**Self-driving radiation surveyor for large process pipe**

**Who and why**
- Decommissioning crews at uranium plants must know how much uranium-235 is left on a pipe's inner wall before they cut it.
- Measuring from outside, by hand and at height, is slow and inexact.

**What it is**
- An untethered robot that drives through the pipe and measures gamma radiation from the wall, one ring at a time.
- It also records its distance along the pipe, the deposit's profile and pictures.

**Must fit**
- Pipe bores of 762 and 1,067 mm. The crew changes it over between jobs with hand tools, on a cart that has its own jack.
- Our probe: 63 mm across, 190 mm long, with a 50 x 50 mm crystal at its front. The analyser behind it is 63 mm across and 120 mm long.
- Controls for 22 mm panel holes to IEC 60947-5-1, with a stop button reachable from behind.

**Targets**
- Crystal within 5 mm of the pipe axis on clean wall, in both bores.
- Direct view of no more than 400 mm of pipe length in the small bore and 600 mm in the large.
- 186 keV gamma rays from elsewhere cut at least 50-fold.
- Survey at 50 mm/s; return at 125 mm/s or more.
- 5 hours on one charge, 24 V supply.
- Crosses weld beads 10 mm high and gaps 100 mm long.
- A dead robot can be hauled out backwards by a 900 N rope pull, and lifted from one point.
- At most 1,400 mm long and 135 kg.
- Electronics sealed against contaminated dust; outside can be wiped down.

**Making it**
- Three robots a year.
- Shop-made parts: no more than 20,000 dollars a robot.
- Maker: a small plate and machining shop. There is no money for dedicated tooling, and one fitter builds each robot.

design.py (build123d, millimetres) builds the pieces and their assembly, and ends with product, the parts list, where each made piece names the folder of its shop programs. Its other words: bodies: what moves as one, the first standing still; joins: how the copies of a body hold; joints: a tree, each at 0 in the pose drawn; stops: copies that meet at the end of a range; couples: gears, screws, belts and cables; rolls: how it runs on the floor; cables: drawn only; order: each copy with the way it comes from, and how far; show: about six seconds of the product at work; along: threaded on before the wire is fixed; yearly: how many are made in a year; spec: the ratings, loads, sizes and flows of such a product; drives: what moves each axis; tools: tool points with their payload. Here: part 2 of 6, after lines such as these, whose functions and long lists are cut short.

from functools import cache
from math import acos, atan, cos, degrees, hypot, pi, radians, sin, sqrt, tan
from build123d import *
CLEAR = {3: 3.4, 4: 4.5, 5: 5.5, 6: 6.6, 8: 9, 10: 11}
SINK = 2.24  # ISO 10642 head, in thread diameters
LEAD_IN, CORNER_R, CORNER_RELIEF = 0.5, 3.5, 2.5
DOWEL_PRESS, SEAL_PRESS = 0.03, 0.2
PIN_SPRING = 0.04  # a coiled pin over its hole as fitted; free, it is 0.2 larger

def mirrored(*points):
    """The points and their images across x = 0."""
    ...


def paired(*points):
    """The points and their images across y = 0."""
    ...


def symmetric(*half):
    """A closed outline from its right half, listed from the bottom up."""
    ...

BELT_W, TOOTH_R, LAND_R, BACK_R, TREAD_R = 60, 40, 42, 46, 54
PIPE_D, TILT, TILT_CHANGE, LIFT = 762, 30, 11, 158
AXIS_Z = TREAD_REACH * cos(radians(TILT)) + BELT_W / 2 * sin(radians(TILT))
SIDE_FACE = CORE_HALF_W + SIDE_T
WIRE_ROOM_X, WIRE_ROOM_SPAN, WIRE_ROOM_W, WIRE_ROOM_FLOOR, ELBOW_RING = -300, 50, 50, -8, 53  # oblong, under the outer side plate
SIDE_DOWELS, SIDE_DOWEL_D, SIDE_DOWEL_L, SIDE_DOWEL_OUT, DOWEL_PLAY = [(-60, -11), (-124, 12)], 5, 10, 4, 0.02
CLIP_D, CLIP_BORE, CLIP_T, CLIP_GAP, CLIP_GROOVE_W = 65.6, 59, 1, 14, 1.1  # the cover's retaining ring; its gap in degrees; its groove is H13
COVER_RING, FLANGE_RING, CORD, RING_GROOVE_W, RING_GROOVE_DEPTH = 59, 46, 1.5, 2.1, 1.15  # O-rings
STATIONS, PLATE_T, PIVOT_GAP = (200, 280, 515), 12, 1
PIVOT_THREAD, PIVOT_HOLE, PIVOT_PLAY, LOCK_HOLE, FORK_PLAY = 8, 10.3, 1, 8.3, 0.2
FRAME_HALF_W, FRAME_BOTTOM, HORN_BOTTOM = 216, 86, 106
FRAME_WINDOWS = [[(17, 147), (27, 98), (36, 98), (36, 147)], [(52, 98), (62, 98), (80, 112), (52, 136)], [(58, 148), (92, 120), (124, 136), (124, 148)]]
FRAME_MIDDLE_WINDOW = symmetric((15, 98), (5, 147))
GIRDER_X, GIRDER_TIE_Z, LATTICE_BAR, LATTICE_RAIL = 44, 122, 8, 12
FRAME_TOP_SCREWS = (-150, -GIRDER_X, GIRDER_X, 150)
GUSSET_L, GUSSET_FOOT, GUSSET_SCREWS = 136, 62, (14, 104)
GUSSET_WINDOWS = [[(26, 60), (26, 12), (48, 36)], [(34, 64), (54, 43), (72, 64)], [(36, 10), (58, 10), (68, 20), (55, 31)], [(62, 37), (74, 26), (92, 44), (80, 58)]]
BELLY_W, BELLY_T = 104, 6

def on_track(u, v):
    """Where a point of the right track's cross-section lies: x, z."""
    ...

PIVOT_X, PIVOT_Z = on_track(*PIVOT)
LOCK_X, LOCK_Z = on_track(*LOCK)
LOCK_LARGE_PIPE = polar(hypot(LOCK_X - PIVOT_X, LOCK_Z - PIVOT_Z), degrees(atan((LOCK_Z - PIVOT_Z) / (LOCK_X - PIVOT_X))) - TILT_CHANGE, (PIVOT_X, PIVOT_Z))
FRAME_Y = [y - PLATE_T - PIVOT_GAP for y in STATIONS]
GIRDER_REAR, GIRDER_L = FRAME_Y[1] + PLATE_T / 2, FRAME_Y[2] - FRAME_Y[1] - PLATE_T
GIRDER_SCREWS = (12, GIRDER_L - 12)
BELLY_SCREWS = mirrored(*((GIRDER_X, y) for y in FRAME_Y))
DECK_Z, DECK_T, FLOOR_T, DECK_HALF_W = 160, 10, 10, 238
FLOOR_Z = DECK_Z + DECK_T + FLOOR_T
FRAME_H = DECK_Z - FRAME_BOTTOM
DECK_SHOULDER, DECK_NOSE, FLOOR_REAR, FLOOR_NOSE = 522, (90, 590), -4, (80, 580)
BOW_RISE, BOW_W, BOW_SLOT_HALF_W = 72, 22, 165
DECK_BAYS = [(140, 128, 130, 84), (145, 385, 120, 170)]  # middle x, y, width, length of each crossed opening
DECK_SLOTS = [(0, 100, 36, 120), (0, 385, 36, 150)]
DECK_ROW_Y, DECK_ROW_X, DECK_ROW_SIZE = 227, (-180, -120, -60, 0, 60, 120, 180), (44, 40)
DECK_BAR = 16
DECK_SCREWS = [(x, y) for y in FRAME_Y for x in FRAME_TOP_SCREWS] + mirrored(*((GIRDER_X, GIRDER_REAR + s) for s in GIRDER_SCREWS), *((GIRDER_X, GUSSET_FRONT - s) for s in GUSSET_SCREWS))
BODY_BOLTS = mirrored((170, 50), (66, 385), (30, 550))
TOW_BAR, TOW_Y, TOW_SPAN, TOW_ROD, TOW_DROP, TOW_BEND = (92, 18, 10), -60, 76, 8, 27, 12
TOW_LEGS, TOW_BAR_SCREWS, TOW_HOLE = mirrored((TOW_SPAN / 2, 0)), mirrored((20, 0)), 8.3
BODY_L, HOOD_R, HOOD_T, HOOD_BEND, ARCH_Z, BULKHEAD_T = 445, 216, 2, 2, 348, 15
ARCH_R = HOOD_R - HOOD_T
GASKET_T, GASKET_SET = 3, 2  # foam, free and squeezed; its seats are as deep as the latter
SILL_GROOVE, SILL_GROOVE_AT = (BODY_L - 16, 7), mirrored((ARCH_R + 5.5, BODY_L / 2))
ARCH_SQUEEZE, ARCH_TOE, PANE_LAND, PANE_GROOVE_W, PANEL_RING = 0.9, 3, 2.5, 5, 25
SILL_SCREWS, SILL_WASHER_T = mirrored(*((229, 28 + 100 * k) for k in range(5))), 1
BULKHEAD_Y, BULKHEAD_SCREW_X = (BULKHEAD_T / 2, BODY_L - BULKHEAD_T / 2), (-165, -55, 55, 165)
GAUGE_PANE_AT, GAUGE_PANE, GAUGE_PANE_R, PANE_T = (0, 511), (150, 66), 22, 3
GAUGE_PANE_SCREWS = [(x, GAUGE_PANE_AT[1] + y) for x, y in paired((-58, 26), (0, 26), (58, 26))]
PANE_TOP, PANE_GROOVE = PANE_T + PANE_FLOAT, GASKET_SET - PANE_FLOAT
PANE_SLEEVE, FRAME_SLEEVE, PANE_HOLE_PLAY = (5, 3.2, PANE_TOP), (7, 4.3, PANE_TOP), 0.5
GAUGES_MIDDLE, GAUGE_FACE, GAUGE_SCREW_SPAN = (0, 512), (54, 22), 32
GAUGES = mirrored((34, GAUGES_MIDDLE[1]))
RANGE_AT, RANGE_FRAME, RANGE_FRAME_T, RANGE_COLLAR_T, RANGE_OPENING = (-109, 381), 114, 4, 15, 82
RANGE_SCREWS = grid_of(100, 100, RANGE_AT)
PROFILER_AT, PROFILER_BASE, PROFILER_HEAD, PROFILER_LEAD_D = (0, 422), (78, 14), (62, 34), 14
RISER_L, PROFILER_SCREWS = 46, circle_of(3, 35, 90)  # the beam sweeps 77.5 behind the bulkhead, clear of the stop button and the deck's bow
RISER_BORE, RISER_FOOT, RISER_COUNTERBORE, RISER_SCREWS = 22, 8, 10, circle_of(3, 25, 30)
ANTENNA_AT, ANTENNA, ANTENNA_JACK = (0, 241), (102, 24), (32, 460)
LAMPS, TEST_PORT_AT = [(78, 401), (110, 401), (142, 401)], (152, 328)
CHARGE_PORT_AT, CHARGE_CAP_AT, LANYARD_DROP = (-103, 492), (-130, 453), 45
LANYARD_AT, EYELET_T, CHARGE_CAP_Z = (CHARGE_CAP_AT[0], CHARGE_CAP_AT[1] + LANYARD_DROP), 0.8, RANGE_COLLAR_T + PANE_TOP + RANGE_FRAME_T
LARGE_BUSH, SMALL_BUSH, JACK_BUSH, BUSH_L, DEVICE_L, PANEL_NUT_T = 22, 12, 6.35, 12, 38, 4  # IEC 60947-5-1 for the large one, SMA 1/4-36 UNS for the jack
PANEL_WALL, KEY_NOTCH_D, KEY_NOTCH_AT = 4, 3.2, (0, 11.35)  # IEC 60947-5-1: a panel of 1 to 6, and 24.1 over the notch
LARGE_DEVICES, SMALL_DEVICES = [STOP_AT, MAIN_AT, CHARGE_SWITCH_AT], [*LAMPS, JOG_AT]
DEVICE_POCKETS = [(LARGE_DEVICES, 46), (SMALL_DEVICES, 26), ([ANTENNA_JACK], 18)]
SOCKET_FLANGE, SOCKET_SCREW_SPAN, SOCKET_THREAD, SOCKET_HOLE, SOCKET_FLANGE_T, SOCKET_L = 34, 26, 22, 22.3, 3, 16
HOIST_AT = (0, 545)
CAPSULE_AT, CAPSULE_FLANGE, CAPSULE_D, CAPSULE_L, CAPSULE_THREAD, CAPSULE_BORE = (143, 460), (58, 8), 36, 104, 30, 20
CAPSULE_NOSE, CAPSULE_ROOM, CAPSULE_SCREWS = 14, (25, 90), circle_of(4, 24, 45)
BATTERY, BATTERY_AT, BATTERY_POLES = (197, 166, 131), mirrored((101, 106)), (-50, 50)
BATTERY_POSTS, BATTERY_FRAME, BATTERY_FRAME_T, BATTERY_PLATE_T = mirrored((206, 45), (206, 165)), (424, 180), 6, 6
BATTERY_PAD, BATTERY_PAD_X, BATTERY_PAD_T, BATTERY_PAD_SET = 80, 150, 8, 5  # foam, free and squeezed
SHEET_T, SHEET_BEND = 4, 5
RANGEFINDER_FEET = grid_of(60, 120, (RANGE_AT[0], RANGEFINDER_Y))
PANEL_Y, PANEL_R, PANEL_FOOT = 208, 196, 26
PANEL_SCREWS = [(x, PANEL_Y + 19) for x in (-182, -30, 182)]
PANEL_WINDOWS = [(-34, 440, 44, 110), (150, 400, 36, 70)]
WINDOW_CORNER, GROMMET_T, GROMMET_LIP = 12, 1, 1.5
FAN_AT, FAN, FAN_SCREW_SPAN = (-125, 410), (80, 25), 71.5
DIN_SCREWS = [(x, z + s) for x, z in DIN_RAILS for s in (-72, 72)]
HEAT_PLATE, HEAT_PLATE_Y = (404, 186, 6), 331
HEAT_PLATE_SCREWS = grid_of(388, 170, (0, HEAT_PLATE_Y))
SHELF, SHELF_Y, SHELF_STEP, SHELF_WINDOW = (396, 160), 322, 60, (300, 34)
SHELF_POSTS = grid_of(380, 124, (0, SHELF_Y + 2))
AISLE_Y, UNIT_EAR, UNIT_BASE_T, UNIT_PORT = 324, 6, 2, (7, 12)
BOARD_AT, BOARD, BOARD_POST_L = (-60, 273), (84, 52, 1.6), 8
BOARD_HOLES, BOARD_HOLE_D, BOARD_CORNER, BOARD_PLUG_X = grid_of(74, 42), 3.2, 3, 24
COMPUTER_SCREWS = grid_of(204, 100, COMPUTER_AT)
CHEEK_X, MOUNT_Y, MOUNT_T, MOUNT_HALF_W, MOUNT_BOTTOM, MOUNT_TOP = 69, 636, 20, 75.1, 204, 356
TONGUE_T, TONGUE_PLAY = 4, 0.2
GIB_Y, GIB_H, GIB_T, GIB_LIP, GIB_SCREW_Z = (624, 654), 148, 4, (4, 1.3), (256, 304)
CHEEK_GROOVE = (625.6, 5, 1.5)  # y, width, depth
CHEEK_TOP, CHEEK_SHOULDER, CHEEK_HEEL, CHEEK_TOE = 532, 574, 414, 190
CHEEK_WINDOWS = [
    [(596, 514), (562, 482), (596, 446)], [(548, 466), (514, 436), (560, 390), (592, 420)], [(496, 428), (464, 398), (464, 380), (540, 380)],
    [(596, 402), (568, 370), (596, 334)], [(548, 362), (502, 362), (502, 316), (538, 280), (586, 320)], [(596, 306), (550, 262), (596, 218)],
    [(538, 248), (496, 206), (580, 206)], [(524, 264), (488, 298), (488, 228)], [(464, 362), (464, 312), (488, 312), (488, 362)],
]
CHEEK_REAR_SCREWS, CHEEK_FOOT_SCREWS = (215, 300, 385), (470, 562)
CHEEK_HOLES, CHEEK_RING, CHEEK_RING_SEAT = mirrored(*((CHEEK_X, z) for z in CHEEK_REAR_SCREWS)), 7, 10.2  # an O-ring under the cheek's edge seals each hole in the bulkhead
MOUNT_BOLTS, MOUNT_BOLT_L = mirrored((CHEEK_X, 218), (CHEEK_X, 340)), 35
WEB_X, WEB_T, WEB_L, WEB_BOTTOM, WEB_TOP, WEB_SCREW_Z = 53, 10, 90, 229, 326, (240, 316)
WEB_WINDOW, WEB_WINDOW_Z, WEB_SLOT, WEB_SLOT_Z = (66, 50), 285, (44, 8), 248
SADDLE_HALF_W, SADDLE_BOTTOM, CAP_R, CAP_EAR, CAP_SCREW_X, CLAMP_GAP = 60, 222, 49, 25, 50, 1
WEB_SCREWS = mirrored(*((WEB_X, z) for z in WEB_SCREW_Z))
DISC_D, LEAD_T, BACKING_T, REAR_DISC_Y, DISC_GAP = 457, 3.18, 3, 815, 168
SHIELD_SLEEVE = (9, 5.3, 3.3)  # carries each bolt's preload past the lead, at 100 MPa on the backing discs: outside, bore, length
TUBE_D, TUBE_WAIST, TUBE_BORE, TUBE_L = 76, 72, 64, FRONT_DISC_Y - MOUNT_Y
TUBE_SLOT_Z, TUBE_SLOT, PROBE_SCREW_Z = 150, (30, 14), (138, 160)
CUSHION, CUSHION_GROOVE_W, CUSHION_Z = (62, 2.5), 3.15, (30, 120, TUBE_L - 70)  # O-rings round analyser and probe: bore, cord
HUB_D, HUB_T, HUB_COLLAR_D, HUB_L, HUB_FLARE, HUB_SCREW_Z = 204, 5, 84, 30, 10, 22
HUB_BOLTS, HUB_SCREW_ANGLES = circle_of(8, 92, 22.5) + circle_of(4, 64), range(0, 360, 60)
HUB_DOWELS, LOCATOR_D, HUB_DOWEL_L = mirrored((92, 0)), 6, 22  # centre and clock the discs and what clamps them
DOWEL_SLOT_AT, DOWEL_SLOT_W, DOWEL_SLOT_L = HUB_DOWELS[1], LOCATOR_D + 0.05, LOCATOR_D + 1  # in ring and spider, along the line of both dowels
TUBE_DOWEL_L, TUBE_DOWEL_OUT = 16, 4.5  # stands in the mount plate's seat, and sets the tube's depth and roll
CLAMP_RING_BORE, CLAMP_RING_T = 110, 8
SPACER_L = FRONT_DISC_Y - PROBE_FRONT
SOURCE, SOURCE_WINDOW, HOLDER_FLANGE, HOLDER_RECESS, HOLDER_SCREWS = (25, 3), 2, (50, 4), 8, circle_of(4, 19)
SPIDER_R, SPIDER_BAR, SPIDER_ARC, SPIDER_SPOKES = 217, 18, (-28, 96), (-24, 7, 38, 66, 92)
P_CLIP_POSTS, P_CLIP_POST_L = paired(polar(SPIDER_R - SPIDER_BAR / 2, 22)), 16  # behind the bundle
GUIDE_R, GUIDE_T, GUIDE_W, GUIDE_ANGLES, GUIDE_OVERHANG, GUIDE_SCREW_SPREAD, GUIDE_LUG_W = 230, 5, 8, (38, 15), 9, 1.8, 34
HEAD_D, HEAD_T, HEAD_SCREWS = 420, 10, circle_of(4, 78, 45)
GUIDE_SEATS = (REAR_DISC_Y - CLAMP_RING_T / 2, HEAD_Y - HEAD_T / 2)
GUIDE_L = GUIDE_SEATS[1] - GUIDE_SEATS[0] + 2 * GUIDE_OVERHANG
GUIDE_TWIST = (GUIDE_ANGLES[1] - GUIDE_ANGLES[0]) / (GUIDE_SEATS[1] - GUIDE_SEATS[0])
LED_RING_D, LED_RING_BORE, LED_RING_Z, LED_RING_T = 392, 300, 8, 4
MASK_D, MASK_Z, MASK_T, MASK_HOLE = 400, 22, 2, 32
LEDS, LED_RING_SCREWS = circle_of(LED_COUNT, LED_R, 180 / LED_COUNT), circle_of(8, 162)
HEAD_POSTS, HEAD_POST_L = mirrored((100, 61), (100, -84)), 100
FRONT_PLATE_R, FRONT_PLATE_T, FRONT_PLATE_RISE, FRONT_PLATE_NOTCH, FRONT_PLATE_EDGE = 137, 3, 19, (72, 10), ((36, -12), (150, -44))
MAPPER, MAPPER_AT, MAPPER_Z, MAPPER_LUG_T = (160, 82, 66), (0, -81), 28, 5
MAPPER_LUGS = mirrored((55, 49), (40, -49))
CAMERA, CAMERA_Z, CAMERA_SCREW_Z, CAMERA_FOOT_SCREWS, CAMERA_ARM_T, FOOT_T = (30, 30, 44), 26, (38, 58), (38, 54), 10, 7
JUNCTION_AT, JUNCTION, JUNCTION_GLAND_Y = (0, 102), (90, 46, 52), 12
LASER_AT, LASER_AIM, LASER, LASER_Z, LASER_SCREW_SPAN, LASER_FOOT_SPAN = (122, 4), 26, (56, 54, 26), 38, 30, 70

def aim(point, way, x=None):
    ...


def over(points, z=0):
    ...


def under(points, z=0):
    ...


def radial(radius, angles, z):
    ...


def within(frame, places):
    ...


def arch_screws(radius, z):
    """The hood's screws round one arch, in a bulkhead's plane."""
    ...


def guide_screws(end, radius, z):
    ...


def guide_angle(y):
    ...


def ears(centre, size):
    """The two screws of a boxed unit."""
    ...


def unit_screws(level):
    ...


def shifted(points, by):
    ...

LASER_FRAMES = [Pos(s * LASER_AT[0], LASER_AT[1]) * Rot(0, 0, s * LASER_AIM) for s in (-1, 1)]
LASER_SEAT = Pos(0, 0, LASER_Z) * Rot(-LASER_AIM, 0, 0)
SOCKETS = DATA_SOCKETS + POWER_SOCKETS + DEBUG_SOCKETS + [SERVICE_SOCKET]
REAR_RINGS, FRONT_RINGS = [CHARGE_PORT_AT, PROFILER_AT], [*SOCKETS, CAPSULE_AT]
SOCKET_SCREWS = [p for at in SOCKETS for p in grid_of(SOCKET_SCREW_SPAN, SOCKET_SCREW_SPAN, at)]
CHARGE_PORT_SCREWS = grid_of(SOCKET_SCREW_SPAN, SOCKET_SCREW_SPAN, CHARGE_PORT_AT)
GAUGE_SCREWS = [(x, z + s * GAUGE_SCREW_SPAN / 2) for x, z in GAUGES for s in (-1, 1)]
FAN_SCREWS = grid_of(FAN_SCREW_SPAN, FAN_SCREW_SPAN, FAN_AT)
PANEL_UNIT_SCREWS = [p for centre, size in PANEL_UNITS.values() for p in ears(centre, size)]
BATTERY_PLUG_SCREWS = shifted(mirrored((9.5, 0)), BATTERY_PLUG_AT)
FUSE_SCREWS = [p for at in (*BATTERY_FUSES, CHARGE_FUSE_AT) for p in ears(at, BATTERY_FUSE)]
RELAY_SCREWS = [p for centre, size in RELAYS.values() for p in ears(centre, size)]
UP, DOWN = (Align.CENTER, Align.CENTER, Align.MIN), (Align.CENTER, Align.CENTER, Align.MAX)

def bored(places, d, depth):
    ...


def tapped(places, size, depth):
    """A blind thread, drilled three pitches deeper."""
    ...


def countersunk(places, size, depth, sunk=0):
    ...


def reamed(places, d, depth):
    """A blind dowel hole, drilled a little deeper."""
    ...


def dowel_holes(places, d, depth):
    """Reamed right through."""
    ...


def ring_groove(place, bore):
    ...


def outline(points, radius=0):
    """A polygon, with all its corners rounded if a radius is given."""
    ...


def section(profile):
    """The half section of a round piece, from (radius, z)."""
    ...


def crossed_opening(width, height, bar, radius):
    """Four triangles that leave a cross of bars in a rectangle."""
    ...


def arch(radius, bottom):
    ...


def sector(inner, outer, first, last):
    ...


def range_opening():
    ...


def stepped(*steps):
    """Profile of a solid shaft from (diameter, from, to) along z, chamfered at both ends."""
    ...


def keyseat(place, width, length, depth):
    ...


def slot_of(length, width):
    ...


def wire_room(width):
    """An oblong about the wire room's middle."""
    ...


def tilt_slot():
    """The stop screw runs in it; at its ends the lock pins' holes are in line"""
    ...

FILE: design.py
def make_cross_frame():
    clear_u, clear_v = SIDE_FACE + 5, TREAD_R + 3.5
    half = [(PIVOT_X + 8, FRAME_BOTTOM), on_track(-BELT_W / 2, clear_v), on_track(clear_u, clear_v), (on_track(clear_u, 26)[0], HORN_BOTTOM), (FRAME_HALF_W, HORN_BOTTOM), (FRAME_HALF_W, DECK_Z)]
    with BuildPart() as frame:
        with BuildSketch() as shape:
            add(outline(symmetric(*half)))
            fillet(shape.vertices().filter_by_position(Axis.Y, 0, DECK_Z - 1), 6)
            add(outline(FRAME_MIDDLE_WINDOW, 3), mode=Mode.SUBTRACT)
            for window in FRAME_WINDOWS:
                for side in (-1, 1):
                    add(outline([(side * x, z) for x, z in window], 3), mode=Mode.SUBTRACT)
            add(tilt_slot(), mode=Mode.SUBTRACT)
            mirror(tilt_slot(), about=Plane.YZ, mode=Mode.SUBTRACT)
        extrude(amount=PLATE_T / 2, both=True)
        bored(over(mirrored((PIVOT_X, PIVOT_Z)), PLATE_T / 2), PIVOT_THREAD, PLATE_T)
        bored(over(mirrored((LOCK_X, LOCK_Z), LOCK_LARGE_PIPE), PLATE_T / 2), LOCK_HOLE, PLATE_T)
        bored(over(mirrored((GIRDER_X, GIRDER_TIE_Z)), PLATE_T / 2), CLEAR[6], PLATE_T)
        tapped([aim((x, DECK_Z, 0), (0, 1, 0)) for x in FRAME_TOP_SCREWS], 6, 12)
        tapped([aim((x, FRAME_BOTTOM, 0), (0, -1, 0)) for x in (-GIRDER_X, GIRDER_X)], 5, 12)
    return frame.part


def make_girder():
    bay = (GIRDER_L - 4 * LATTICE_RAIL - LATTICE_BAR) / 2
    with BuildPart() as girder:
        with BuildSketch():
            Rectangle(GIRDER_L, FRAME_H, align=Align.MIN)
            with Locations((GIRDER_L / 2, FRAME_H / 2)), GridLocations(bay + LATTICE_BAR, 0, 2, 1):
                add(crossed_opening(bay, FRAME_H - 2 * LATTICE_RAIL + 6, LATTICE_BAR, 2), mode=Mode.SUBTRACT)
        extrude(amount=PLATE_T / 2, both=True)
        tapped([aim((s, FRAME_H, 0), (0, 1, 0)) for s in GIRDER_SCREWS], 6, 12)
        tapped([aim((x, GIRDER_TIE_Z - FRAME_BOTTOM, 0), (way, 0, 0)) for x, way in ((0, -1), (GIRDER_L, 1))], 6, 15)
    return girder.part


def make_tail_gusset():
    """Braces the deck's overhang; x points aft."""
    with BuildPart() as gusset:
        with BuildSketch() as shape:
            add(outline([(0, 0), (GUSSET_FOOT, 0), (GUSSET_L, FRAME_H - 4), (GUSSET_L, FRAME_H), (0, FRAME_H)]))
            fillet(shape.vertices().group_by(Axis.Y)[0].sort_by(Axis.X)[-1], 30)
            for window in GUSSET_WINDOWS:
                add(outline(window, 2), mode=Mode.SUBTRACT)
        extrude(amount=PLATE_T / 2, both=True)
        tapped([aim((s, FRAME_H, 0), (0, 1, 0)) for s in GUSSET_SCREWS], 6, 12)
        tapped([aim((0, GIRDER_TIE_Z - FRAME_BOTTOM, 0), (-1, 0, 0))], 6, 15)
    return gusset.part


def make_belly_plate():
    with BuildPart() as plate:
        with BuildSketch():
            with Locations((0, (FRAME_Y[0] + FRAME_Y[2]) / 2)):
                RectangleRounded(BELLY_W + 4, FRAME_Y[2] - FRAME_Y[0] + 20, 5)
        extrude(amount=BELLY_T)
        countersunk(under(BELLY_SCREWS), 5, BELLY_T)
    return plate.part


def make_deck():
    with BuildPart() as deck:
        with BuildSketch() as shape:
            with BuildLine():
                Polyline(*symmetric((DECK_HALF_W, FLOOR_REAR), (DECK_HALF_W, DECK_SHOULDER), DECK_NOSE))
                ThreePointArc((-DECK_HALF_W, FLOOR_REAR), (0, -BOW_RISE), (DECK_HALF_W, FLOOR_REAR))
            make_face()
            fillet(shape.vertices(), 12)
            with BuildSketch(mode=Mode.SUBTRACT) as gap:
                with BuildLine():
                    ends = mirrored((BOW_SLOT_HALF_W, 2 * FLOOR_REAR))
                    ThreePointArc(ends[0], (0, BOW_W - BOW_RISE), ends[1])
                    Line(*ends)
                make_face()
                fillet(gap.vertices(), 4)
            for x, y, width, length in DECK_BAYS:
                with Locations(*mirrored((x, y))):
                    add(crossed_opening(width, length, DECK_BAR, 6), mode=Mode.SUBTRACT)
            for x, y, width, length in DECK_SLOTS:
                with Locations((x, y)):
                    RectangleRounded(width, length, 10, mode=Mode.SUBTRACT)
            with Locations(*((x, DECK_ROW_Y) for x in DECK_ROW_X)):
                RectangleRounded(*DECK_ROW_SIZE, 6, mode=Mode.SUBTRACT)
        extrude(amount=DECK_T)
        countersunk(over(DECK_SCREWS, DECK_T), 6, DECK_T)
        bored(over(BODY_BOLTS, DECK_T), CLEAR[8], DECK_T)
        bored(over(shifted(TOW_LEGS, (0, TOW_Y)), DECK_T), TOW_HOLE, DECK_T)
        bored(over(shifted(TOW_BAR_SCREWS, (0, TOW_Y)), DECK_T), 5, DECK_T)
    return deck.part


def make_tow_bar():
    with BuildPart() as bar:
        with BuildSketch():
            RectangleRounded(*TOW_BAR[:2], 2)
        extrude(amount=TOW_BAR[2])
        countersunk(over(TOW_LEGS, TOW_BAR[2]), 4, TOW_BAR[2])
        countersunk(over(TOW_BAR_SCREWS, TOW_BAR[2]), 5, TOW_BAR[2])
    return bar.part


def make_tow_loop():
    """Its legs pass through the deck, which takes their bending, and butt on the tow bar."""
    with BuildPart() as loop:
        with BuildLine(Plane.XZ):
            FilletPolyline(TOW_LEGS[0], *mirrored((TOW_SPAN / 2, -DECK_T - TOW_DROP)), TOW_LEGS[1], radius=TOW_BEND)
        with BuildSketch():
            with Locations(TOW_LEGS[0]):
                Circle(TOW_ROD / 2)
        sweep()
        tapped(over(TOW_LEGS), 4, 7.5)
    return loop.part


# ---------------------------------------------------------------- body
def make_floor_plate():
    with BuildPart() as floor:
        with BuildSketch() as shape:
            add(outline(symmetric((DECK_HALF_W, FLOOR_REAR), (DECK_HALF_W, BODY_L + 4), FLOOR_NOSE)))
            fillet(shape.vertices(), 4)
        extrude(amount=FLOOR_T)
        countersunk(under([(x, y) for y in BULKHEAD_Y for x in BULKHEAD_SCREW_X]), 5, FLOOR_T)
        countersunk(under(mirrored(*((CHEEK_X, y) for y in CHEEK_FOOT_SCREWS))), 6, FLOOR_T)
        bored(over(BODY_BOLTS, FLOOR_T), 8, FLOOR_T)
        bored(over(SILL_SCREWS + BATTERY_POSTS + PANEL_SCREWS + HEAT_PLATE_SCREWS, FLOOR_T), 5, FLOOR_T)
        for place in over(SILL_GROOVE_AT, FLOOR_T):
            keyseat(place * Rot(0, 0, 90), *SILL_GROOVE[::-1], GASKET_SET)
    return floor.part


def rebate_outline():
    return arch(ARCH_R - GASKET_SET, FLOOR_Z + GASKET_SET)


def bulkhead(inward):
    """The arch that both bulkheads share, with the threads in its edge and a rebate for the gasket inside them."""
    middle = inward * BULKHEAD_T / 2
    with BuildPart() as plate:
        extrude(arch(ARCH_R, FLOOR_Z), amount=inward * (BULKHEAD_T - GASKET_T))
        extrude(rebate_outline(), amount=inward * BULKHEAD_T)
        tapped(arch_screws(ARCH_R, middle), 5, 10)
        tapped([aim((x, FLOOR_Z, middle), (0, -1, 0)) for x in BULKHEAD_SCREW_X], 5, 12)
    return plate.part


def gauge_opening():
    """Takes in both gauges."""
    with BuildSketch() as shape:
        RectangleRounded(2 * GAUGES[1][0] + GAUGE_FACE[0] + 1, GAUGE_FACE[1] + 1, 4)
    return shape.sketch


def pane_band(opening, margin=0):
    """The band round an opening that a pane seals on"""
    with BuildSketch() as band:
        offset(opening, PANE_LAND + PANE_GROOVE_W - margin)
        offset(opening, PANE_LAND + margin, mode=Mode.SUBTRACT)
    return band.sketch


def make_rear_bulkhead():
    """z = 0 is the outer face."""
    with BuildPart() as plate:
        add(bulkhead(-1))
        with BuildSketch():
            with Locations(RANGE_AT):
                add(range_opening())
            with Locations(*GAUGES):
                RectangleRounded(GAUGE_FACE[0] + 1, GAUGE_FACE[1] + 1, 4)
        extrude(amount=-BULKHEAD_T, mode=Mode.SUBTRACT)
        for at, opening, depth in ((RANGE_AT, range_opening(), GASKET_SET), (GAUGES_MIDDLE, gauge_opening(), PANE_GROOVE)):
            extrude(Pos(at) * pane_band(opening), amount=-depth, mode=Mode.SUBTRACT)
        for place in over(REAR_RINGS):
            ring_groove(place, PANEL_RING)
        bored(over([*LARGE_DEVICES, CHARGE_PORT_AT]), SOCKET_HOLE, BULKHEAD_T)
        bored(over(shifted(LARGE_DEVICES, KEY_NOTCH_AT)), KEY_NOTCH_D, BULKHEAD_T)
        bored(over(SMALL_DEVICES), SMALL_BUSH + 0.2, BULKHEAD_T)
        bored(over([ANTENNA_JACK]), JACK_BUSH + 0.15, BULKHEAD_T)
        for points, d in DEVICE_POCKETS:
            bored(under(points, -BULKHEAD_T), d, BULKHEAD_T - PANEL_WALL)
        bored(over([TEST_PORT_AT]), 4, BULKHEAD_T)
        bored(over([PROFILER_AT]), PROFILER_LEAD_D, BULKHEAD_T)
        tapped(over(GAUGE_PANE_SCREWS + CHARGE_PORT_SCREWS + [LANYARD_AT]), 3, 8)
        tapped(over(shifted(RISER_SCREWS, PROFILER_AT)), 5, 9.5)
        tapped(over(RANGE_SCREWS), 4, 9.5)
        tapped(over([ANTENNA_AT]), 6, 9)
        tapped(under(GAUGE_SCREWS, -BULKHEAD_T), 3, 8)
    return plate.part


def make_front_bulkhead():
    """z = 0 is the outer face."""
    with BuildPart() as plate:
        add(bulkhead(1))
        bored(under(SOCKETS), SOCKET_HOLE, BULKHEAD_T)
        bored(under([CAPSULE_AT]), CAPSULE_BORE + 0.5, BULKHEAD_T)
        for place in under(FRONT_RINGS):
            ring_groove(place, PANEL_RING)
        bored(under([HOIST_AT]), 10, BULKHEAD_T)
        tapped(under(SOCKET_SCREWS), 3, 8)
        tapped(under(shifted(CAPSULE_SCREWS, CAPSULE_AT)), 4, 9.5)
        countersunk(over(CHEEK_HOLES, BULKHEAD_T), 6, BULKHEAD_T)
        bored(under(CHEEK_HOLES), CHEEK_RING_SEAT, RING_GROOVE_DEPTH)
        tapped(over(COMPUTER_SCREWS, BULKHEAD_T), 4, 9.5)
    return plate.part


def make_hood():
    """z runs aft from the front edge."""
    top = FLOOR_Z + HOOD_T
    with BuildPart() as hood:
        with BuildSketch() as shape:
            add(arch(HOOD_R, FLOOR_Z))
            with Locations((0, FLOOR_Z + HOOD_T / 2)):
                Rectangle(2 * DECK_HALF_W, HOOD_T)
            add(arch(ARCH_R, 0), mode=Mode.SUBTRACT)
            for x, z, radius in ((HOOD_R, top, HOOD_BEND), (ARCH_R, FLOOR_Z, HOOD_BEND + HOOD_T)):
                fillet([v for v in shape.vertices() if hypot(abs(v.X) - x, v.Y - z) < 0.01], radius)
        extrude(amount=BODY_L)
        for y in BULKHEAD_Y:
            bored(arch_screws(HOOD_R + 1, y), CLEAR[5] + 0.5, HOOD_T + 2)
        bored([aim((x, top, BODY_L - y), (0, 1, 0)) for x, y in SILL_SCREWS], CLEAR[5] + 0.5, HOOD_T)
    return hood.part


def make_arch_gasket():
    """One ring against hood and floor; its toes fill the hood's bends and meet the sill gaskets"""
    bend, sole = HOOD_BEND + HOOD_T, FLOOR_Z - ARCH_SQUEEZE
    with BuildPart() as gasket:
        with BuildSketch():
            add(outline(symmetric((ARCH_R + ARCH_TOE, sole), (ARCH_R + ARCH_TOE, FLOOR_Z + bend))))
            with Locations(*mirrored((ARCH_R + bend, FLOOR_Z + bend))):
                Circle(bend - ARCH_SQUEEZE, mode=Mode.SUBTRACT)
            add(arch(ARCH_R + ARCH_SQUEEZE, FLOOR_Z + bend))
            add(rebate_outline(), mode=Mode.SUBTRACT)
        extrude(amount=GASKET_T)
    return gasket.part


def make_sill_gasket():
    with BuildPart() as gasket:
        extrude(slot_of(*SILL_GROOVE), amount=GASKET_T)
    return gasket.part


def make_gauge_gasket():
    with BuildPart() as gasket:
        extrude(pane_band(gauge_opening(), margin=0.25), amount=GASKET_T)
    return gasket.part


def make_range_gasket():
    with BuildPart() as gasket:
        extrude(pane_band(range_opening(), margin=0.25), amount=GASKET_T)
    return gasket.part


def make_gauge_pane():
    with BuildPart() as pane:
        with BuildSketch():
            RectangleRounded(*GAUGE_PANE, GAUGE_PANE_R)
        extrude(amount=PANE_T)
        bored(over(shifted(GAUGE_PANE_SCREWS, (0, -GAUGE_PANE_AT[1])), PANE_T), PANE_SLEEVE[0] + PANE_HOLE_PLAY, PANE_T)
    return pane.part


def range_square(thickness, opening, sunk=False, hole=CLEAR[4]):
    with BuildPart() as plate:
        with BuildSketch():
            RectangleRounded(RANGE_FRAME, RANGE_FRAME, 3)
            if opening:
                add(range_opening(), mode=Mode.SUBTRACT)
        extrude(amount=thickness)
        holes = over(shifted(RANGE_SCREWS, (-RANGE_AT[0], -RANGE_AT[1])), thickness)
        if sunk:
            countersunk(holes, 4, thickness)
        else:
            bored(holes, hole, thickness)
    return plate.part


def make_range_collar():
    """Stands the rangefinder's window off the bulkhead."""
    with BuildPart() as collar:
        add(range_square(RANGE_COLLAR_T, opening=True))
        extrude(Pos(0, 0, RANGE_COLLAR_T) * pane_band(range_opening()), amount=-PANE_GROOVE, mode=Mode.SUBTRACT)
    return collar.part


def make_range_pane():
    return range_square(PANE_T, opening=False, hole=FRAME_SLEEVE[0] + PANE_HOLE_PLAY)


def make_range_frame():
    return range_square(RANGE_FRAME_T, opening=True, sunk=True)


def riser_profile():
    r = PROFILER_BASE[0] / 2
    return [(RISER_BORE / 2, 0), (r - LEAD_IN, 0), (r, LEAD_IN), (r, RISER_L - LEAD_IN), (r - LEAD_IN, RISER_L), (RISER_BORE / 2, RISER_L)]


def make_profiler_riser():
    with BuildPart() as riser:
        revolve(section(riser_profile()), Axis.Z)
        bored(over(RISER_SCREWS, RISER_L), CLEAR[5], RISER_L)
        bored(over(RISER_SCREWS, RISER_L), RISER_COUNTERBORE, RISER_L - RISER_FOOT)
        tapped(over(PROFILER_SCREWS, RISER_L), 3, 8)
        ring_groove(Pos(0, 0, RISER_L), PANEL_RING)
    return riser.part


CAPSULE_RELIEF, CAPSULE_PITCH, CAPSULE_MOUTH, CAPSULE_THREAD_L = 2.5, 1.5, 3, CAPSULE_NOSE + 3


def capsule_base_profile():
    (d, t), r = CAPSULE_FLANGE, CAPSULE_THREAD / 2
    neck = [(r - 1.25, t), (r - 1.25, t + CAPSULE_RELIEF), (r, t + CAPSULE_RELIEF), (r, t + CAPSULE_NOSE - 1), (r - 1, t + CAPSULE_NOSE)]
    return [(CAPSULE_BORE / 2, 0), (d / 2, 0), (d / 2, t - 1), (d / 2 - 1, t), *neck, (CAPSULE_BORE / 2, t + CAPSULE_NOSE)]


def make_capsule_base():
    with BuildPart() as base:
        revolve(section(capsule_base_profile()), Axis.Z)
        bored(over(CAPSULE_SCREWS, CAPSULE_FLANGE[1]), CLEAR[4], CAPSULE_FLANGE[1])
    return base.part


def capsule_cap_profile():
    r, thread, (room, depth) = CAPSULE_D / 2, CAPSULE_THREAD / 2, CAPSULE_ROOM
    relief = [(room / 2, CAPSULE_THREAD_L + 4), (thread + 0.25, CAPSULE_THREAD_L + 4), (thread + 0.25, CAPSULE_THREAD_L), (thread, CAPSULE_THREAD_L)]
    mouth = [(thread, CAPSULE_MOUTH), (thread + 0.25, CAPSULE_MOUTH), (thread + 0.25, 0)]
    return [*mouth, (r, 0), (r, CAPSULE_L - 3), (r - 3, CAPSULE_L), (0, CAPSULE_L), (0, depth + room / 2 / tan(radians(59))), (room / 2, depth), *relief]


def make_capsule_cap():
    with BuildPart() as cap:
        revolve(section(capsule_cap_profile()), Axis.Z)
    return cap.part


def make_battery_plate():
    with BuildPart() as plate:
        with BuildSketch():
            with Locations((0, BATTERY_AT[0][1])):
                RectangleRounded(BATTERY_FRAME[0], BATTERY[1], 5)
        extrude(amount=BATTERY_PLATE_T)
        bored(under(BATTERY_POSTS), CLEAR[5], BATTERY_PLATE_T)
        countersunk(under(RANGEFINDER_FEET), 4, BATTERY_PLATE_T)
        bored(under(BATTERY_PLUG_SCREWS), 3, BATTERY_PLATE_T)
        bored(under(FUSE_SCREWS + RELAY_SCREWS), 4, BATTERY_PLATE_T)
    return plate.part


def make_battery_frame():
    """Locates both batteries on the floor"""
    with BuildPart() as frame:
        with BuildSketch():
            with Locations((0, BATTERY_AT[0][1])):
                RectangleRounded(*BATTERY_FRAME, 4)
            with Locations(*BATTERY_AT):
                Rectangle(BATTERY[0] + 1, BATTERY[1] + 1, mode=Mode.SUBTRACT)
        extrude(amount=BATTERY_FRAME_T)
        bored(over(BATTERY_POSTS, BATTERY_FRAME_T), CLEAR[5], BATTERY_FRAME_T)
    return frame.part


def make_battery_pad():
    with BuildPart() as pad:
        with BuildSketch():
            RectangleRounded(BATTERY_PAD, BATTERY_PAD, 8)
        extrude(amount=BATTERY_PAD_T)
    return pad.part

def make_heat_plate():
    with BuildPart() as plate:
        with BuildSketch():
            with Locations((0, HEAT_PLATE_Y)):
                RectangleRounded(*HEAT_PLATE[:2], 5)
        extrude(amount=HEAT_PLATE[2])
        bored(over(HEAT_PLATE_SCREWS, HEAT_PLATE[2]), CLEAR[5], HEAT_PLATE[2])
        bored(over(unit_screws(0) + SHELF_POSTS, HEAT_PLATE[2]), 4, HEAT_PLATE[2])
    return plate.part


def shelf(level):
    with BuildPart() as plate:
        with BuildSketch():
            with Locations((0, SHELF_Y)):
                RectangleRounded(*SHELF, 6)
            with Locations((0, AISLE_Y)):
                RectangleRounded(*SHELF_WINDOW, WINDOW_CORNER, mode=Mode.SUBTRACT)
        extrude(amount=SHEET_T)
        bored(over(SHELF_POSTS, SHEET_T), CLEAR[4], SHEET_T)
        bored(over(unit_screws(level), SHEET_T), 4, SHEET_T)
    return plate.part


def make_lower_shelf():
    with BuildPart() as plate:
        add(shelf(1))
        bored(over(shifted(BOARD_HOLES, BOARD_AT), SHEET_T), 3, SHEET_T)
    return plate.part


def make_upper_shelf():
    return shelf(2)


def panel_outline(bottom):
    with BuildSketch() as shape:
        add(arch(PANEL_R, bottom))
        for x, z, width, height in PANEL_WINDOWS:
            with Locations((x, z)):
                RectangleRounded(width, height, WINDOW_CORNER, mode=Mode.SUBTRACT)
        with Locations(FAN_AT):
            Circle(FAN[0] / 2 - 2, mode=Mode.SUBTRACT)
    return shape.sketch


def make_terminal_panel():
    """The arched panel between batteries and shelves; z = 0 is its rear face, and its foot points forward."""
    knee = FLOOR_Z + SHEET_T + SHEET_BEND
    with BuildPart() as panel:
        extrude(panel_outline(knee), amount=-SHEET_T)
        with BuildSketch(Plane.YZ):
            with Locations((knee, -SHEET_T - SHEET_BEND)):
                add(sector(SHEET_BEND, SHEET_BEND + SHEET_T, 90, 180))
            with Locations((FLOOR_Z, -PANEL_FOOT)):
                Rectangle(SHEET_T, PANEL_FOOT - SHEET_T - SHEET_BEND, align=Align.MIN)
        extrude(amount=PANEL_R, both=True)
        bored(over(FAN_SCREWS + DIN_SCREWS + PANEL_UNIT_SCREWS), 4, SHEET_T)
        bored([aim((x, FLOOR_Z + SHEET_T, PANEL_Y - y), (0, 1, 0)) for x, y in PANEL_SCREWS], CLEAR[5], SHEET_T)
    return panel.part


def make_led_driver_board():
    with BuildPart() as board:
        with BuildSketch():
            RectangleRounded(*BOARD[:2], BOARD_CORNER)
        extrude(amount=BOARD[2])
        bored(over(BOARD_HOLES, BOARD[2]), BOARD_HOLE_D, BOARD[2])
    return board.part


# ---------------------------------------------------------------- pedestal and mount
def make_right_cheek():
    """Toe and horn stop the mount at the heights for the two pipes; the groove takes the mount's gib.
    Both faces are milled, to 12 +/- 0.05 between gib and tongue."""
    front, horn = MOUNT_Y + MOUNT_T, MOUNT_TOP + LIFT
    with BuildPart() as cheek:
        with BuildSketch() as shape:
            add(outline([(BODY_L, FLOOR_Z), (FLOOR_NOSE[1] + 10, FLOOR_Z), (front, CHEEK_TOE), (front, MOUNT_BOTTOM), (MOUNT_Y, MOUNT_BOTTOM), (MOUNT_Y, horn), (front, horn), (front, CHEEK_TOP), (CHEEK_SHOULDER, CHEEK_TOP), (BODY_L, CHEEK_HEEL)]))
            fillet([v for v in shape.vertices() if v.Y > CHEEK_TOP - 1 or abs(v.Y - CHEEK_TOE) < 1], 5)
            for window in CHEEK_WINDOWS:
                add(outline(window, 4), mode=Mode.SUBTRACT)
            with Locations((MOUNT_Y, MOUNT_BOTTOM), (MOUNT_Y, horn)):
                Circle(CORNER_RELIEF, mode=Mode.SUBTRACT)
        extrude(amount=PLATE_T / 2, both=True)
        tapped([aim((BODY_L, z, 0), (-1, 0, 0)) for z in CHEEK_REAR_SCREWS], 6, 12)
        tapped([aim((y, FLOOR_Z, 0), (0, -1, 0)) for y in CHEEK_FOOT_SCREWS], 6, 12)
        tapped([aim((MOUNT_Y, z + lift, 0), (1, 0, 0)) for _, z in MOUNT_BOLTS[::2] for lift in (0, LIFT)], 6, 18)
        y, width, depth = CHEEK_GROOVE
        keyseat(Pos(y, (MOUNT_BOTTOM + horn) / 2, PLATE_T / 2) * Rot(0, 0, 90), width, horn - MOUNT_BOTTOM + width + 2, depth)
    return cheek.part


def make_left_cheek():
    with BuildPart() as cheek:
        add(make_right_cheek())
        mirror(about=Plane.XY, mode=Mode.REPLACE)
    return cheek.part


def gib_screws(x):
    return [aim((side * x, z, -MOUNT_T / 2), (side, 0, 0)) for side in (-1, 1) for z in GIB_SCREW_Z]


def make_gib():
    """Lies on the mount's side and hooks into a cheek; x points forward, and y = 0 is its middle."""
    lip, height = GIB_LIP
    with BuildPart() as gib:
        with Locations((sum(GIB_Y) / 2 - MOUNT_Y, 0)):
            Box(GIB_Y[1] - GIB_Y[0], GIB_H, GIB_T, align=UP)
        with Locations((GIB_Y[0] + lip / 2 - MOUNT_Y, 0)):
            Box(lip, GIB_H, height, align=DOWN)
        countersunk(over(paired((MOUNT_T / 2, (GIB_SCREW_Z[1] - GIB_SCREW_Z[0]) / 2)), GIB_T), 4, GIB_T)
    return gib.part


SPLIT_Z = AXIS_Z - CLAMP_GAP / 2


def cap_screws(y, z):
    return [aim((x, y, z), (0, 1, 0)) for x in (-CAP_SCREW_X, CAP_SCREW_X)]


TUBE_DOWEL = aim((0, AXIS_Z - TUBE_D / 2, -MOUNT_T / 2), (0, 1, 0))


def make_mount_plate():
    """z = 0 lies on the cheeks, and the tongue runs between them."""
    tongue = CHEEK_X - PLATE_T / 2 - TONGUE_PLAY
    with BuildPart() as plate:
        with BuildSketch() as shape:
            add(outline(symmetric((MOUNT_HALF_W, MOUNT_BOTTOM), (MOUNT_HALF_W, MOUNT_TOP), (tongue, MOUNT_TOP), (tongue, SPLIT_Z))))
            fillet(shape.vertices().group_by(Axis.Y)[1], CORNER_R)
        extrude(amount=-MOUNT_T)
        with Locations((0, (MOUNT_BOTTOM + SPLIT_Z) / 2)):
            Box(2 * tongue, SPLIT_Z - MOUNT_BOTTOM, TONGUE_T, align=UP)
        bored([Pos(0, AXIS_Z, TONGUE_T)], TUBE_D, MOUNT_T + TONGUE_T)
        reamed([TUBE_DOWEL * Pos(0, 0, 0.15)], LOCATOR_D - DOWEL_PRESS, TUBE_DOWEL_L - TUBE_DOWEL_OUT + 0.15)
        bored(over(MOUNT_BOLTS), CLEAR[6], MOUNT_T)
        countersunk(over(WEB_SCREWS, TONGUE_T), 5, MOUNT_T + TONGUE_T)
        tapped(cap_screws(SPLIT_Z, -MOUNT_T / 2), 6, 16)
        tapped(gib_screws(MOUNT_HALF_W), 4, 10)
    return plate.part


def make_saddle():
    with BuildPart() as saddle:
        with BuildSketch():
            add(outline(symmetric((SADDLE_HALF_W, SADDLE_BOTTOM), (SADDLE_HALF_W, SPLIT_Z))))
            with Locations((0, AXIS_Z)):
                Circle(TUBE_D / 2, mode=Mode.SUBTRACT)
        extrude(amount=-MOUNT_T)
        bored(over(WEB_SCREWS), CLEAR[5], MOUNT_T)
        tapped(cap_screws(SPLIT_Z, -MOUNT_T / 2), 6, 16)
    return saddle.part


def make_clamp_cap():
    with BuildPart() as cap:
        with BuildSketch() as shape:
            Circle(CAP_R)
            Rectangle(2 * SADDLE_HALF_W, 2 * CAP_EAR)
            fillet([v for v in shape.vertices() if abs(v.Y - CAP_EAR) < 0.01 and abs(v.X) < CAP_R], CORNER_R)
            Circle(TUBE_D / 2, mode=Mode.SUBTRACT)
            with Locations((0, CLAMP_GAP / 2)):
                Rectangle(4 * CAP_R, 2 * CAP_R, align=(Align.CENTER, Align.MAX), mode=Mode.SUBTRACT)
        extrude(amount=MOUNT_T)
        bored(cap_screws(CAP_EAR, MOUNT_T / 2), CLEAR[6], CAP_EAR)
    return cap.part


def make_mount_web():
    middle = (WEB_BOTTOM + WEB_TOP) / 2
    with BuildPart() as web:
        with BuildSketch():
            with Locations((0, middle)):
                Rectangle(WEB_L, WEB_TOP - WEB_BOTTOM)
            with Locations((0, WEB_WINDOW_Z)):
                add(crossed_opening(*WEB_WINDOW, LATTICE_BAR, 2), mode=Mode.SUBTRACT)
            with Locations((0, WEB_SLOT_Z)):
                SlotOverall(*WEB_SLOT, mode=Mode.SUBTRACT)
        extrude(amount=WEB_T / 2, both=True)
        tapped([aim((x, z, 0), (x, 0, 0)) for x, z in mirrored(*((WEB_L / 2, z) for z in WEB_SCREW_Z))], 5, 13)
    return web.part


# ---------------------------------------------------------------- detector
def support_tube_profile():
    shoulder, waist = TUBE_L - DISC_GAP, TUBE_WAIST / 2 - 0.03
    return [(TUBE_BORE / 2, 0), (TUBE_D / 2 - LEAD_IN, 0), (TUBE_D / 2, LEAD_IN), (TUBE_D / 2, shoulder), (waist, shoulder), (waist, TUBE_L - LEAD_IN), (waist - LEAD_IN, TUBE_L), (TUBE_BORE / 2, TUBE_L)]


CUSHION_GROOVE_D = CUSHION[0] + 2 * CUSHION[1]


def make_support_tube():
    """Probe and analyser float in it on three O-rings; it is lowered onto the mount's dowel."""
    with BuildPart() as tube:
        revolve(section(support_tube_profile()), Axis.Z)
        bored([Pos(0, 0, z + CUSHION_GROOVE_W / 2) for z in CUSHION_Z], CUSHION_GROOVE_D, CUSHION_GROOVE_W)
        for z in (TUBE_L - DISC_GAP + HUB_SCREW_Z, TUBE_L - HUB_SCREW_Z):
            bored(radial(TUBE_WAIST / 2, HUB_SCREW_ANGLES, z), 4, 6)
        bored([p for z in PROBE_SCREW_Z for p in radial(TUBE_D / 2, [90], z)], 6, 9)
        dowel_holes(radial(TUBE_D / 2, [270], MOUNT_T / 2), LOCATOR_D + DOWEL_PLAY, 9)
        keyseat(radial(TUBE_D / 2, [0], TUBE_SLOT_Z)[0], TUBE_SLOT[1], TUBE_SLOT[0], 9)
    return tube.part


def hub_profile():
    r = TUBE_WAIST / 2
    return [(r, LEAD_IN), (r + LEAD_IN, 0), (HUB_D / 2, 0), (HUB_D / 2, HUB_T - LEAD_IN), (HUB_D / 2 - LEAD_IN, HUB_T), (HUB_COLLAR_D / 2, HUB_T), (HUB_COLLAR_D / 2, HUB_L - 2), (HUB_COLLAR_D / 2 - 2, HUB_L), (r + LEAD_IN, HUB_L), (r, HUB_L - LEAD_IN)]


def make_hub_flange():
    with BuildPart() as hub:
        with BuildSketch(Plane.XZ) as shape:
            add(outline(hub_profile()))
            fillet(shape.vertices().sort_by_distance((HUB_COLLAR_D / 2, HUB_T, 0))[0], HUB_FLARE)
        revolve(axis=Axis.Z)
        bored(over(HUB_BOLTS, HUB_T), CLEAR[5], HUB_T)
        dowel_holes(under(HUB_DOWELS), LOCATOR_D - DOWEL_PRESS, HUB_T)
        bored(radial(HUB_COLLAR_D / 2, HUB_SCREW_ANGLES, HUB_SCREW_Z), CLEAR[4], 9)
    return hub.part


def disc(thickness, bore, bolt_hole=CLEAR[5]):
    with BuildPart() as sheet:
        with BuildSketch():
            Circle(DISC_D / 2)
            if bore:
                Circle(bore / 2, mode=Mode.SUBTRACT)
        extrude(amount=thickness)
        bored(over(HUB_BOLTS, thickness), bolt_hole, thickness)
        bored(over(HUB_DOWELS, thickness), LOCATOR_D + 0.2, thickness)
    return sheet.part


def lead_disc(bore):
    """Bonded between two backing discs; its holes take the sleeves, and no bolt bears on it."""
    return disc(LEAD_T, bore, SHIELD_SLEEVE[0] + 0.3)


def make_rear_backing_disc():
    return disc(BACKING_T, TUBE_D + 0.5)


def make_front_backing_disc():
    return disc(BACKING_T, 0)


def make_clamp_ring():
    """One dowel places it in a reamed hole, and the other clocks it in a slot."""
    with BuildPart() as ring:
        add(make_sleeve(HUB_D, CLAMP_RING_BORE, CLAMP_RING_T))
        bored(over(HUB_BOLTS + HEAD_SCREWS, CLAMP_RING_T), 5, CLAMP_RING_T)
        dowel_holes(under(HUB_DOWELS[:1]), LOCATOR_D + DOWEL_PLAY, CLAMP_RING_T)
        keyseat(Pos(*DOWEL_SLOT_AT, CLAMP_RING_T), DOWEL_SLOT_W, DOWEL_SLOT_L, CLAMP_RING_T)
        chamfer(ring.edges(Select.LAST).group_by(Axis.Z)[0], LEAD_IN)
    return ring.part


def guide_lug(end):
    half = degrees(GUIDE_LUG_W / 2 / GUIDE_R)
    return sector(SPIDER_R - SPIDER_BAR, GUIDE_R, GUIDE_ANGLES[end] - half, GUIDE_ANGLES[end] + half)


def make_cable_spider():
    """Clamps the rear disc, and carries the cables up behind it in two clips. It sits on the dowels by a reamed hole and a slot."""
    with BuildPart() as spider:
        with BuildSketch():
            Circle(HUB_D / 2)
            add(sector(SPIDER_R - SPIDER_BAR, SPIDER_R, *SPIDER_ARC))
            with Locations(*(Rot(0, 0, a) for a in SPIDER_SPOKES)):
                Rectangle(SPIDER_R - SPIDER_BAR / 2, SPIDER_BAR - 4, align=(Align.MIN, Align.CENTER))
            add(guide_lug(0))
            Circle(CLAMP_RING_BORE / 2, mode=Mode.SUBTRACT)
        extrude(amount=CLAMP_RING_T)
        bored(over(HUB_BOLTS, CLAMP_RING_T), CLEAR[5], CLAMP_RING_T)
        dowel_holes(over(HUB_DOWELS[:1], CLAMP_RING_T), LOCATOR_D + DOWEL_PLAY, CLAMP_RING_T)
        keyseat(Pos(*DOWEL_SLOT_AT, CLAMP_RING_T), DOWEL_SLOT_W, DOWEL_SLOT_L, CLAMP_RING_T)
        chamfer(spider.edges(Select.LAST).group_by(Axis.Z)[-1], LEAD_IN)
        bored(over(P_CLIP_POSTS, CLAMP_RING_T), 5, CLAMP_RING_T)
        tapped(guide_screws(0, GUIDE_R, CLAMP_RING_T / 2), 4, 9)
    return spider.part


GUIDE_START = guide_angle(GUIDE_SEATS[0] - GUIDE_OVERHANG)


def guide_holes(radius):
    return guide_screws(0, radius, GUIDE_OVERHANG) + guide_screws(1, radius, GUIDE_L - GUIDE_OVERHANG)


def make_cable_guide():
    """Crosses the gap between the discs at one radius, winding round the axis."""
    end = sector(GUIDE_R, GUIDE_R + GUIDE_T, GUIDE_START - GUIDE_W / 2, GUIDE_START + GUIDE_W / 2).face()
    with BuildPart() as guide:
        add(Solid.extrude_linear_with_rotation(end, (0, 0, 0), (0, 0, GUIDE_L), GUIDE_TWIST * GUIDE_L))
        bored(guide_holes(GUIDE_R + GUIDE_T + 1), CLEAR[4], GUIDE_T + 2)
    return guide.part


def spacer_profile():
    r, seat = TUBE_BORE / 2 - 0.25, HOLDER_FLANGE[0] / 2 + 0.5
    return [(0, 0), (r - 1, 0), (r, 1), (r, SPACER_L - 1), (r - 1, SPACER_L), (seat, SPACER_L), (seat, SPACER_L - HOLDER_RECESS), (SOURCE[0] / 2 + 0.25, SPACER_L - HOLDER_RECESS), (SOURCE[0] / 2 + 0.25, SOURCE_WINDOW), (0, SOURCE_WINDOW)]


def make_spacer():
    """Sets the crystal midway between the discs, and houses the check source."""
    with BuildPart() as spacer:
        revolve(section(spacer_profile()), Axis.Z)
        tapped(over(HOLDER_SCREWS, SPACER_L - HOLDER_RECESS), 3, 10)
    return spacer.part


def source_holder_profile():
    seat = SPACER_L - HOLDER_RECESS
    return stepped((SOURCE[0], SOURCE_WINDOW + SOURCE[1], seat), (HOLDER_FLANGE[0], seat, seat + HOLDER_FLANGE[1]))


def make_source_holder():
    with BuildPart() as holder:
        revolve(section(source_holder_profile()), Axis.Z)
        bored(over(HOLDER_SCREWS, SPACER_L - HOLDER_RECESS + HOLDER_FLANGE[1]), CLEAR[3], HOLDER_FLANGE[1])
    return holder.part


# ---------------------------------------------------------------- head
LASER_FOOT_SCREWS = paired((0, LASER_FOOT_SPAN / 2))
MAPPER_SCREWS = shifted(MAPPER_LUGS, MAPPER_AT)


def make_head_plate():
    """z = 0 is the front face."""
    with BuildPart() as plate:
        with BuildSketch():
            Circle(HEAD_D / 2)
            add(guide_lug(1))
        extrude(amount=-HEAD_T)
        countersunk(over(HEAD_SCREWS), 5, HEAD_T)
        bored(over(HEAD_POSTS), 6, HEAD_T)
        bored(over(LED_RING_SCREWS + MAPPER_SCREWS + ears(JUNCTION_AT, JUNCTION) + [(0, y) for y in CAMERA_FOOT_SCREWS]), 4, HEAD_T)
        bored([frame * p for frame in LASER_FRAMES for p in over(LASER_FOOT_SCREWS)], 4, HEAD_T)
        tapped(guide_screws(1, GUIDE_R, -HEAD_T / 2), 4, 9)
    return plate.part


def make_led_ring():
    with BuildPart() as ring:
        add(make_sleeve(LED_RING_D, LED_RING_BORE, LED_RING_T))
        bored(over(LED_RING_SCREWS, LED_RING_T), CLEAR[4], LED_RING_T)
    return ring.part


def make_led_mask():
    with BuildPart() as mask:
        add(make_sleeve(MASK_D, LED_RING_BORE, MASK_T))
        bored(over(LEDS, MASK_T), MASK_HOLE, MASK_T)
        bored(over(LED_RING_SCREWS, MASK_T), CLEAR[4], MASK_T)
    return mask.part


def make_front_plate():
    (width, rise), (inner, outer) = FRONT_PLATE_NOTCH, FRONT_PLATE_EDGE
    with BuildPart() as plate:
        with BuildSketch() as shape:
            with Locations((0, FRONT_PLATE_RISE)):
                Circle(FRONT_PLATE_R)
            add(outline(symmetric((outer[0], -HEAD_D), outer, inner, (inner[0], rise))), mode=Mode.SUBTRACT)
            with Locations((0, rise)):
                Circle(width / 2, mode=Mode.SUBTRACT)
            fillet(shape.vertices().filter_by_position(Axis.Y, -HEAD_D, 0), 8)
        extrude(amount=FRONT_PLATE_T)
        bored(under(HEAD_POSTS[:2]), CLEAR[6], FRONT_PLATE_T)
    return plate.part


def camera_screws(y):
    return [aim((0, y, z), (0, 1, 0)) for z in CAMERA_SCREW_Z]


def make_camera_bracket():
    low, end, reach = CAMERA[1] / 2, CAMERA_FOOT_SCREWS[1] + 8, CAMERA_SCREW_Z[1] + 8
    with BuildPart() as bracket:
        with BuildSketch(Plane.YZ) as shape:
            add(outline([(low, 0), (end, 0), (end, FOOT_T), (low + CAMERA_ARM_T, FOOT_T), (low + CAMERA_ARM_T, reach), (low, reach)]))
            fillet(shape.vertices().sort_by_distance((low + CAMERA_ARM_T, FOOT_T, 0))[0], 5)
        extrude(amount=PLATE_T / 2, both=True)
        bored(over([(0, y) for y in CAMERA_FOOT_SCREWS], FOOT_T), CLEAR[4], FOOT_T)
        bored(camera_screws(low + CAMERA_ARM_T), CLEAR[3], CAMERA_ARM_T)
    return bracket.part


def laser_screws(z):
    return within(LASER_SEAT, over(paired((0, LASER_SCREW_SPAN / 2)), z))


def make_laser_bracket():
    """A wedge that tips the laser's beam forward."""
    foot, half = LASER_FOOT_SPAN / 2 + 7, LASER[1] / 2 * cos(radians(LASER_AIM))
    rise = half * tan(radians(LASER_AIM))
    with BuildPart() as bracket:
        with BuildSketch(Plane.YZ) as shape:
            add(outline([(-foot, 0), (foot, 0), (foot, FOOT_T), (half, FOOT_T), (half, LASER_Z - rise), (-half, LASER_Z + rise), (-half, FOOT_T), (-foot, FOOT_T)]))
            fillet([v for v in shape.vertices() if abs(v.Y - FOOT_T) < 0.01 and abs(v.X) < foot - 1], 3)
        extrude(amount=PLATE_T / 2, both=True)
        bored(over(LASER_FOOT_SCREWS, FOOT_T), CLEAR[4], FOOT_T)
        tapped(laser_screws(0), 4, 11)
    return bracket.part


# ---------------------------------------------------------------- standard parts
def turned(profile):
    with BuildPart() as piece:
        revolve(section(profile), Axis.Z)
    return piece.part


def hexagon(flats, z, height, mode=Mode.ADD):
    with BuildSketch(Plane.XY.offset(z)) as shape:
        RegularPolygon(flats / 2, 6, major_radius=False)
    extrude(shape.sketch, amount=height, mode=mode)


def shank(size, length):
    return [(0, -length), (size / 2 - 0.4, -length), (size / 2, 0.4 - length)]


@cache
def make_sleeve(d, bore, length):
    with BuildPart() as sleeve:
        Cylinder(d / 2, length, align=UP)
        Cylinder(bore / 2, length, align=UP, mode=Mode.SUBTRACT)
    return sleeve.part


@cache
def make_cap_screw(size, length):
    """ISO 4762"""
    head, key = {3: (5.5, 2.5), 4: (7, 3), 5: (8.5, 4), 6: (10, 5), 8: (13, 6), 10: (16, 8)}[size]
    with BuildPart() as screw:
        revolve(section([*shank(size, length), (size / 2, 0), (head / 2, 0), (head / 2, 0.9 * size), (0.45 * head, size), (0, size)]), Axis.Z)
        hexagon(key, size, -0.55 * size, Mode.SUBTRACT)
    return screw.part


@cache
def make_button_screw(size, length):
    """ISO 7380"""
    head, key = {3: (5.7, 2), 4: (7.6, 2.5), 5: (9.5, 3), 6: (10.5, 4)}[size]
    high = 0.55 * size
    with BuildPart() as screw:
        with BuildSketch(Plane.XZ):
            with BuildLine():
                Polyline((0.65 * key, high), (0, high), *shank(size, length), (size / 2, 0), (head / 2, 0), (head / 2, 0.15 * high))
                RadiusArc((head / 2, 0.15 * high), (0.65 * key, high), -0.65 * head)
            make_face()
        revolve(axis=Axis.Z)
        hexagon(key, high, -0.65 * high, Mode.SUBTRACT)
    return screw.part


@cache
def make_flat_screw(size, length):
    """ISO 10642"""
    with BuildPart() as screw:
        revolve(section([*shank(size, length), (size / 2, (1 - SINK) * size / 2), (SINK * size / 2, 0), (0, 0)]), Axis.Z)
        hexagon({3: 2, 4: 2.5, 5: 3, 6: 4}[size], 0, -0.4 * size, Mode.SUBTRACT)
    return screw.part


def make_set_screw(size, length):
    """ISO 4026"""
    with BuildPart() as screw:
        revolve(section([*shank(size, length), (size / 2, 0), (0, 0)]), Axis.Z)
        hexagon(size / 2, 0, -size / 2, Mode.SUBTRACT)
    return screw.part


JACK_HEAD = 2.8


def make_hex_screw(size, length):
    """ISO 4017"""
    flats, head = {4: (7, JACK_HEAD), 6: (10, 4)}[size]
    with BuildPart() as screw:
        revolve(section([*shank(size, length), (size / 2, 0), (0, 0)]), Axis.Z)
        hexagon(flats, 0, head)
    return screw.part


@cache
def make_nut(size, flats, height):
    with BuildPart() as nut:
        hexagon(flats, 0, height)
        Cylinder(size / 2, height, align=UP, mode=Mode.SUBTRACT)
    return nut.part


@cache
def make_standoff(size, length, stud, flats=0):
    """Male at the foot and female at the top; hexagonal if it has flats."""
    with BuildPart() as post:
        if flats:
            hexagon(flats, 0, length)
        else:
            Cylinder(6, length, align=UP)
        Cylinder(size / 2, stud, align=DOWN)
        bored([Pos(0, 0, length)], size, min(3 * size, length - 1))
    return post.part


@cache
def make_dowel(d, length):
    """ISO 2338"""
    return turned([(0, 0), (0.4 * d, 0), (d / 2, 0.1 * d), (d / 2, length - 0.1 * d), (0.4 * d, length), (0, length)])


def make_spring_pin(d, length):
    """ISO 8748"""
    r, bore = (d + PIN_SPRING) / 2, 0.22 * d
    return turned([(bore, 0), (r - 0.15, 0), (r, 0.7), (r, length - 0.7), (r - 0.15, length), (bore, length)])


def make_key(width, length):
    with BuildPart() as key:
        extrude(slot_of(length, width), amount=width)
    return key.part


def make_o_ring(bore, cord=CORD):
    with BuildPart() as ring:
        Torus((bore + cord) / 2, cord / 2)
    return ring.part


def make_elbow_o_ring():
    """A round ring, as it lies in its oblong groove"""
    path = wire_room(ELBOW_RING + CORD).wire()
    with BuildPart() as ring:
        with BuildSketch(Plane(path @ 0, z_dir=path % 0)) as cord:
            Circle(CORD / 2)
        sweep(cord.sketch, path)
    return ring.part


def make_cover_clip():
    with BuildPart() as clip:
        extrude(sector(CLIP_BORE / 2, CLIP_D / 2, CLIP_GAP / 2, 360 - CLIP_GAP / 2), amount=CLIP_T)
    return clip.part


def make_inner_ring(bearing):
    bore, outside, width = bearing
    return make_sleeve(bore + 0.32 * (outside - bore), bore, width)


def make_outer_ring(bearing):
    """With its balls and seals."""
    bore, outside, width = bearing
    race, seal, rim = bore / 2 + 0.16 * (outside - bore) + 0.05, 0.3, outside / 2 - 0.16 * (outside - bore)
    return turned([(race, seal), (rim, seal), (rim, 0), (outside / 2, 0), (outside / 2, width), (rim, width), (rim, width - seal), (race, width - seal)])
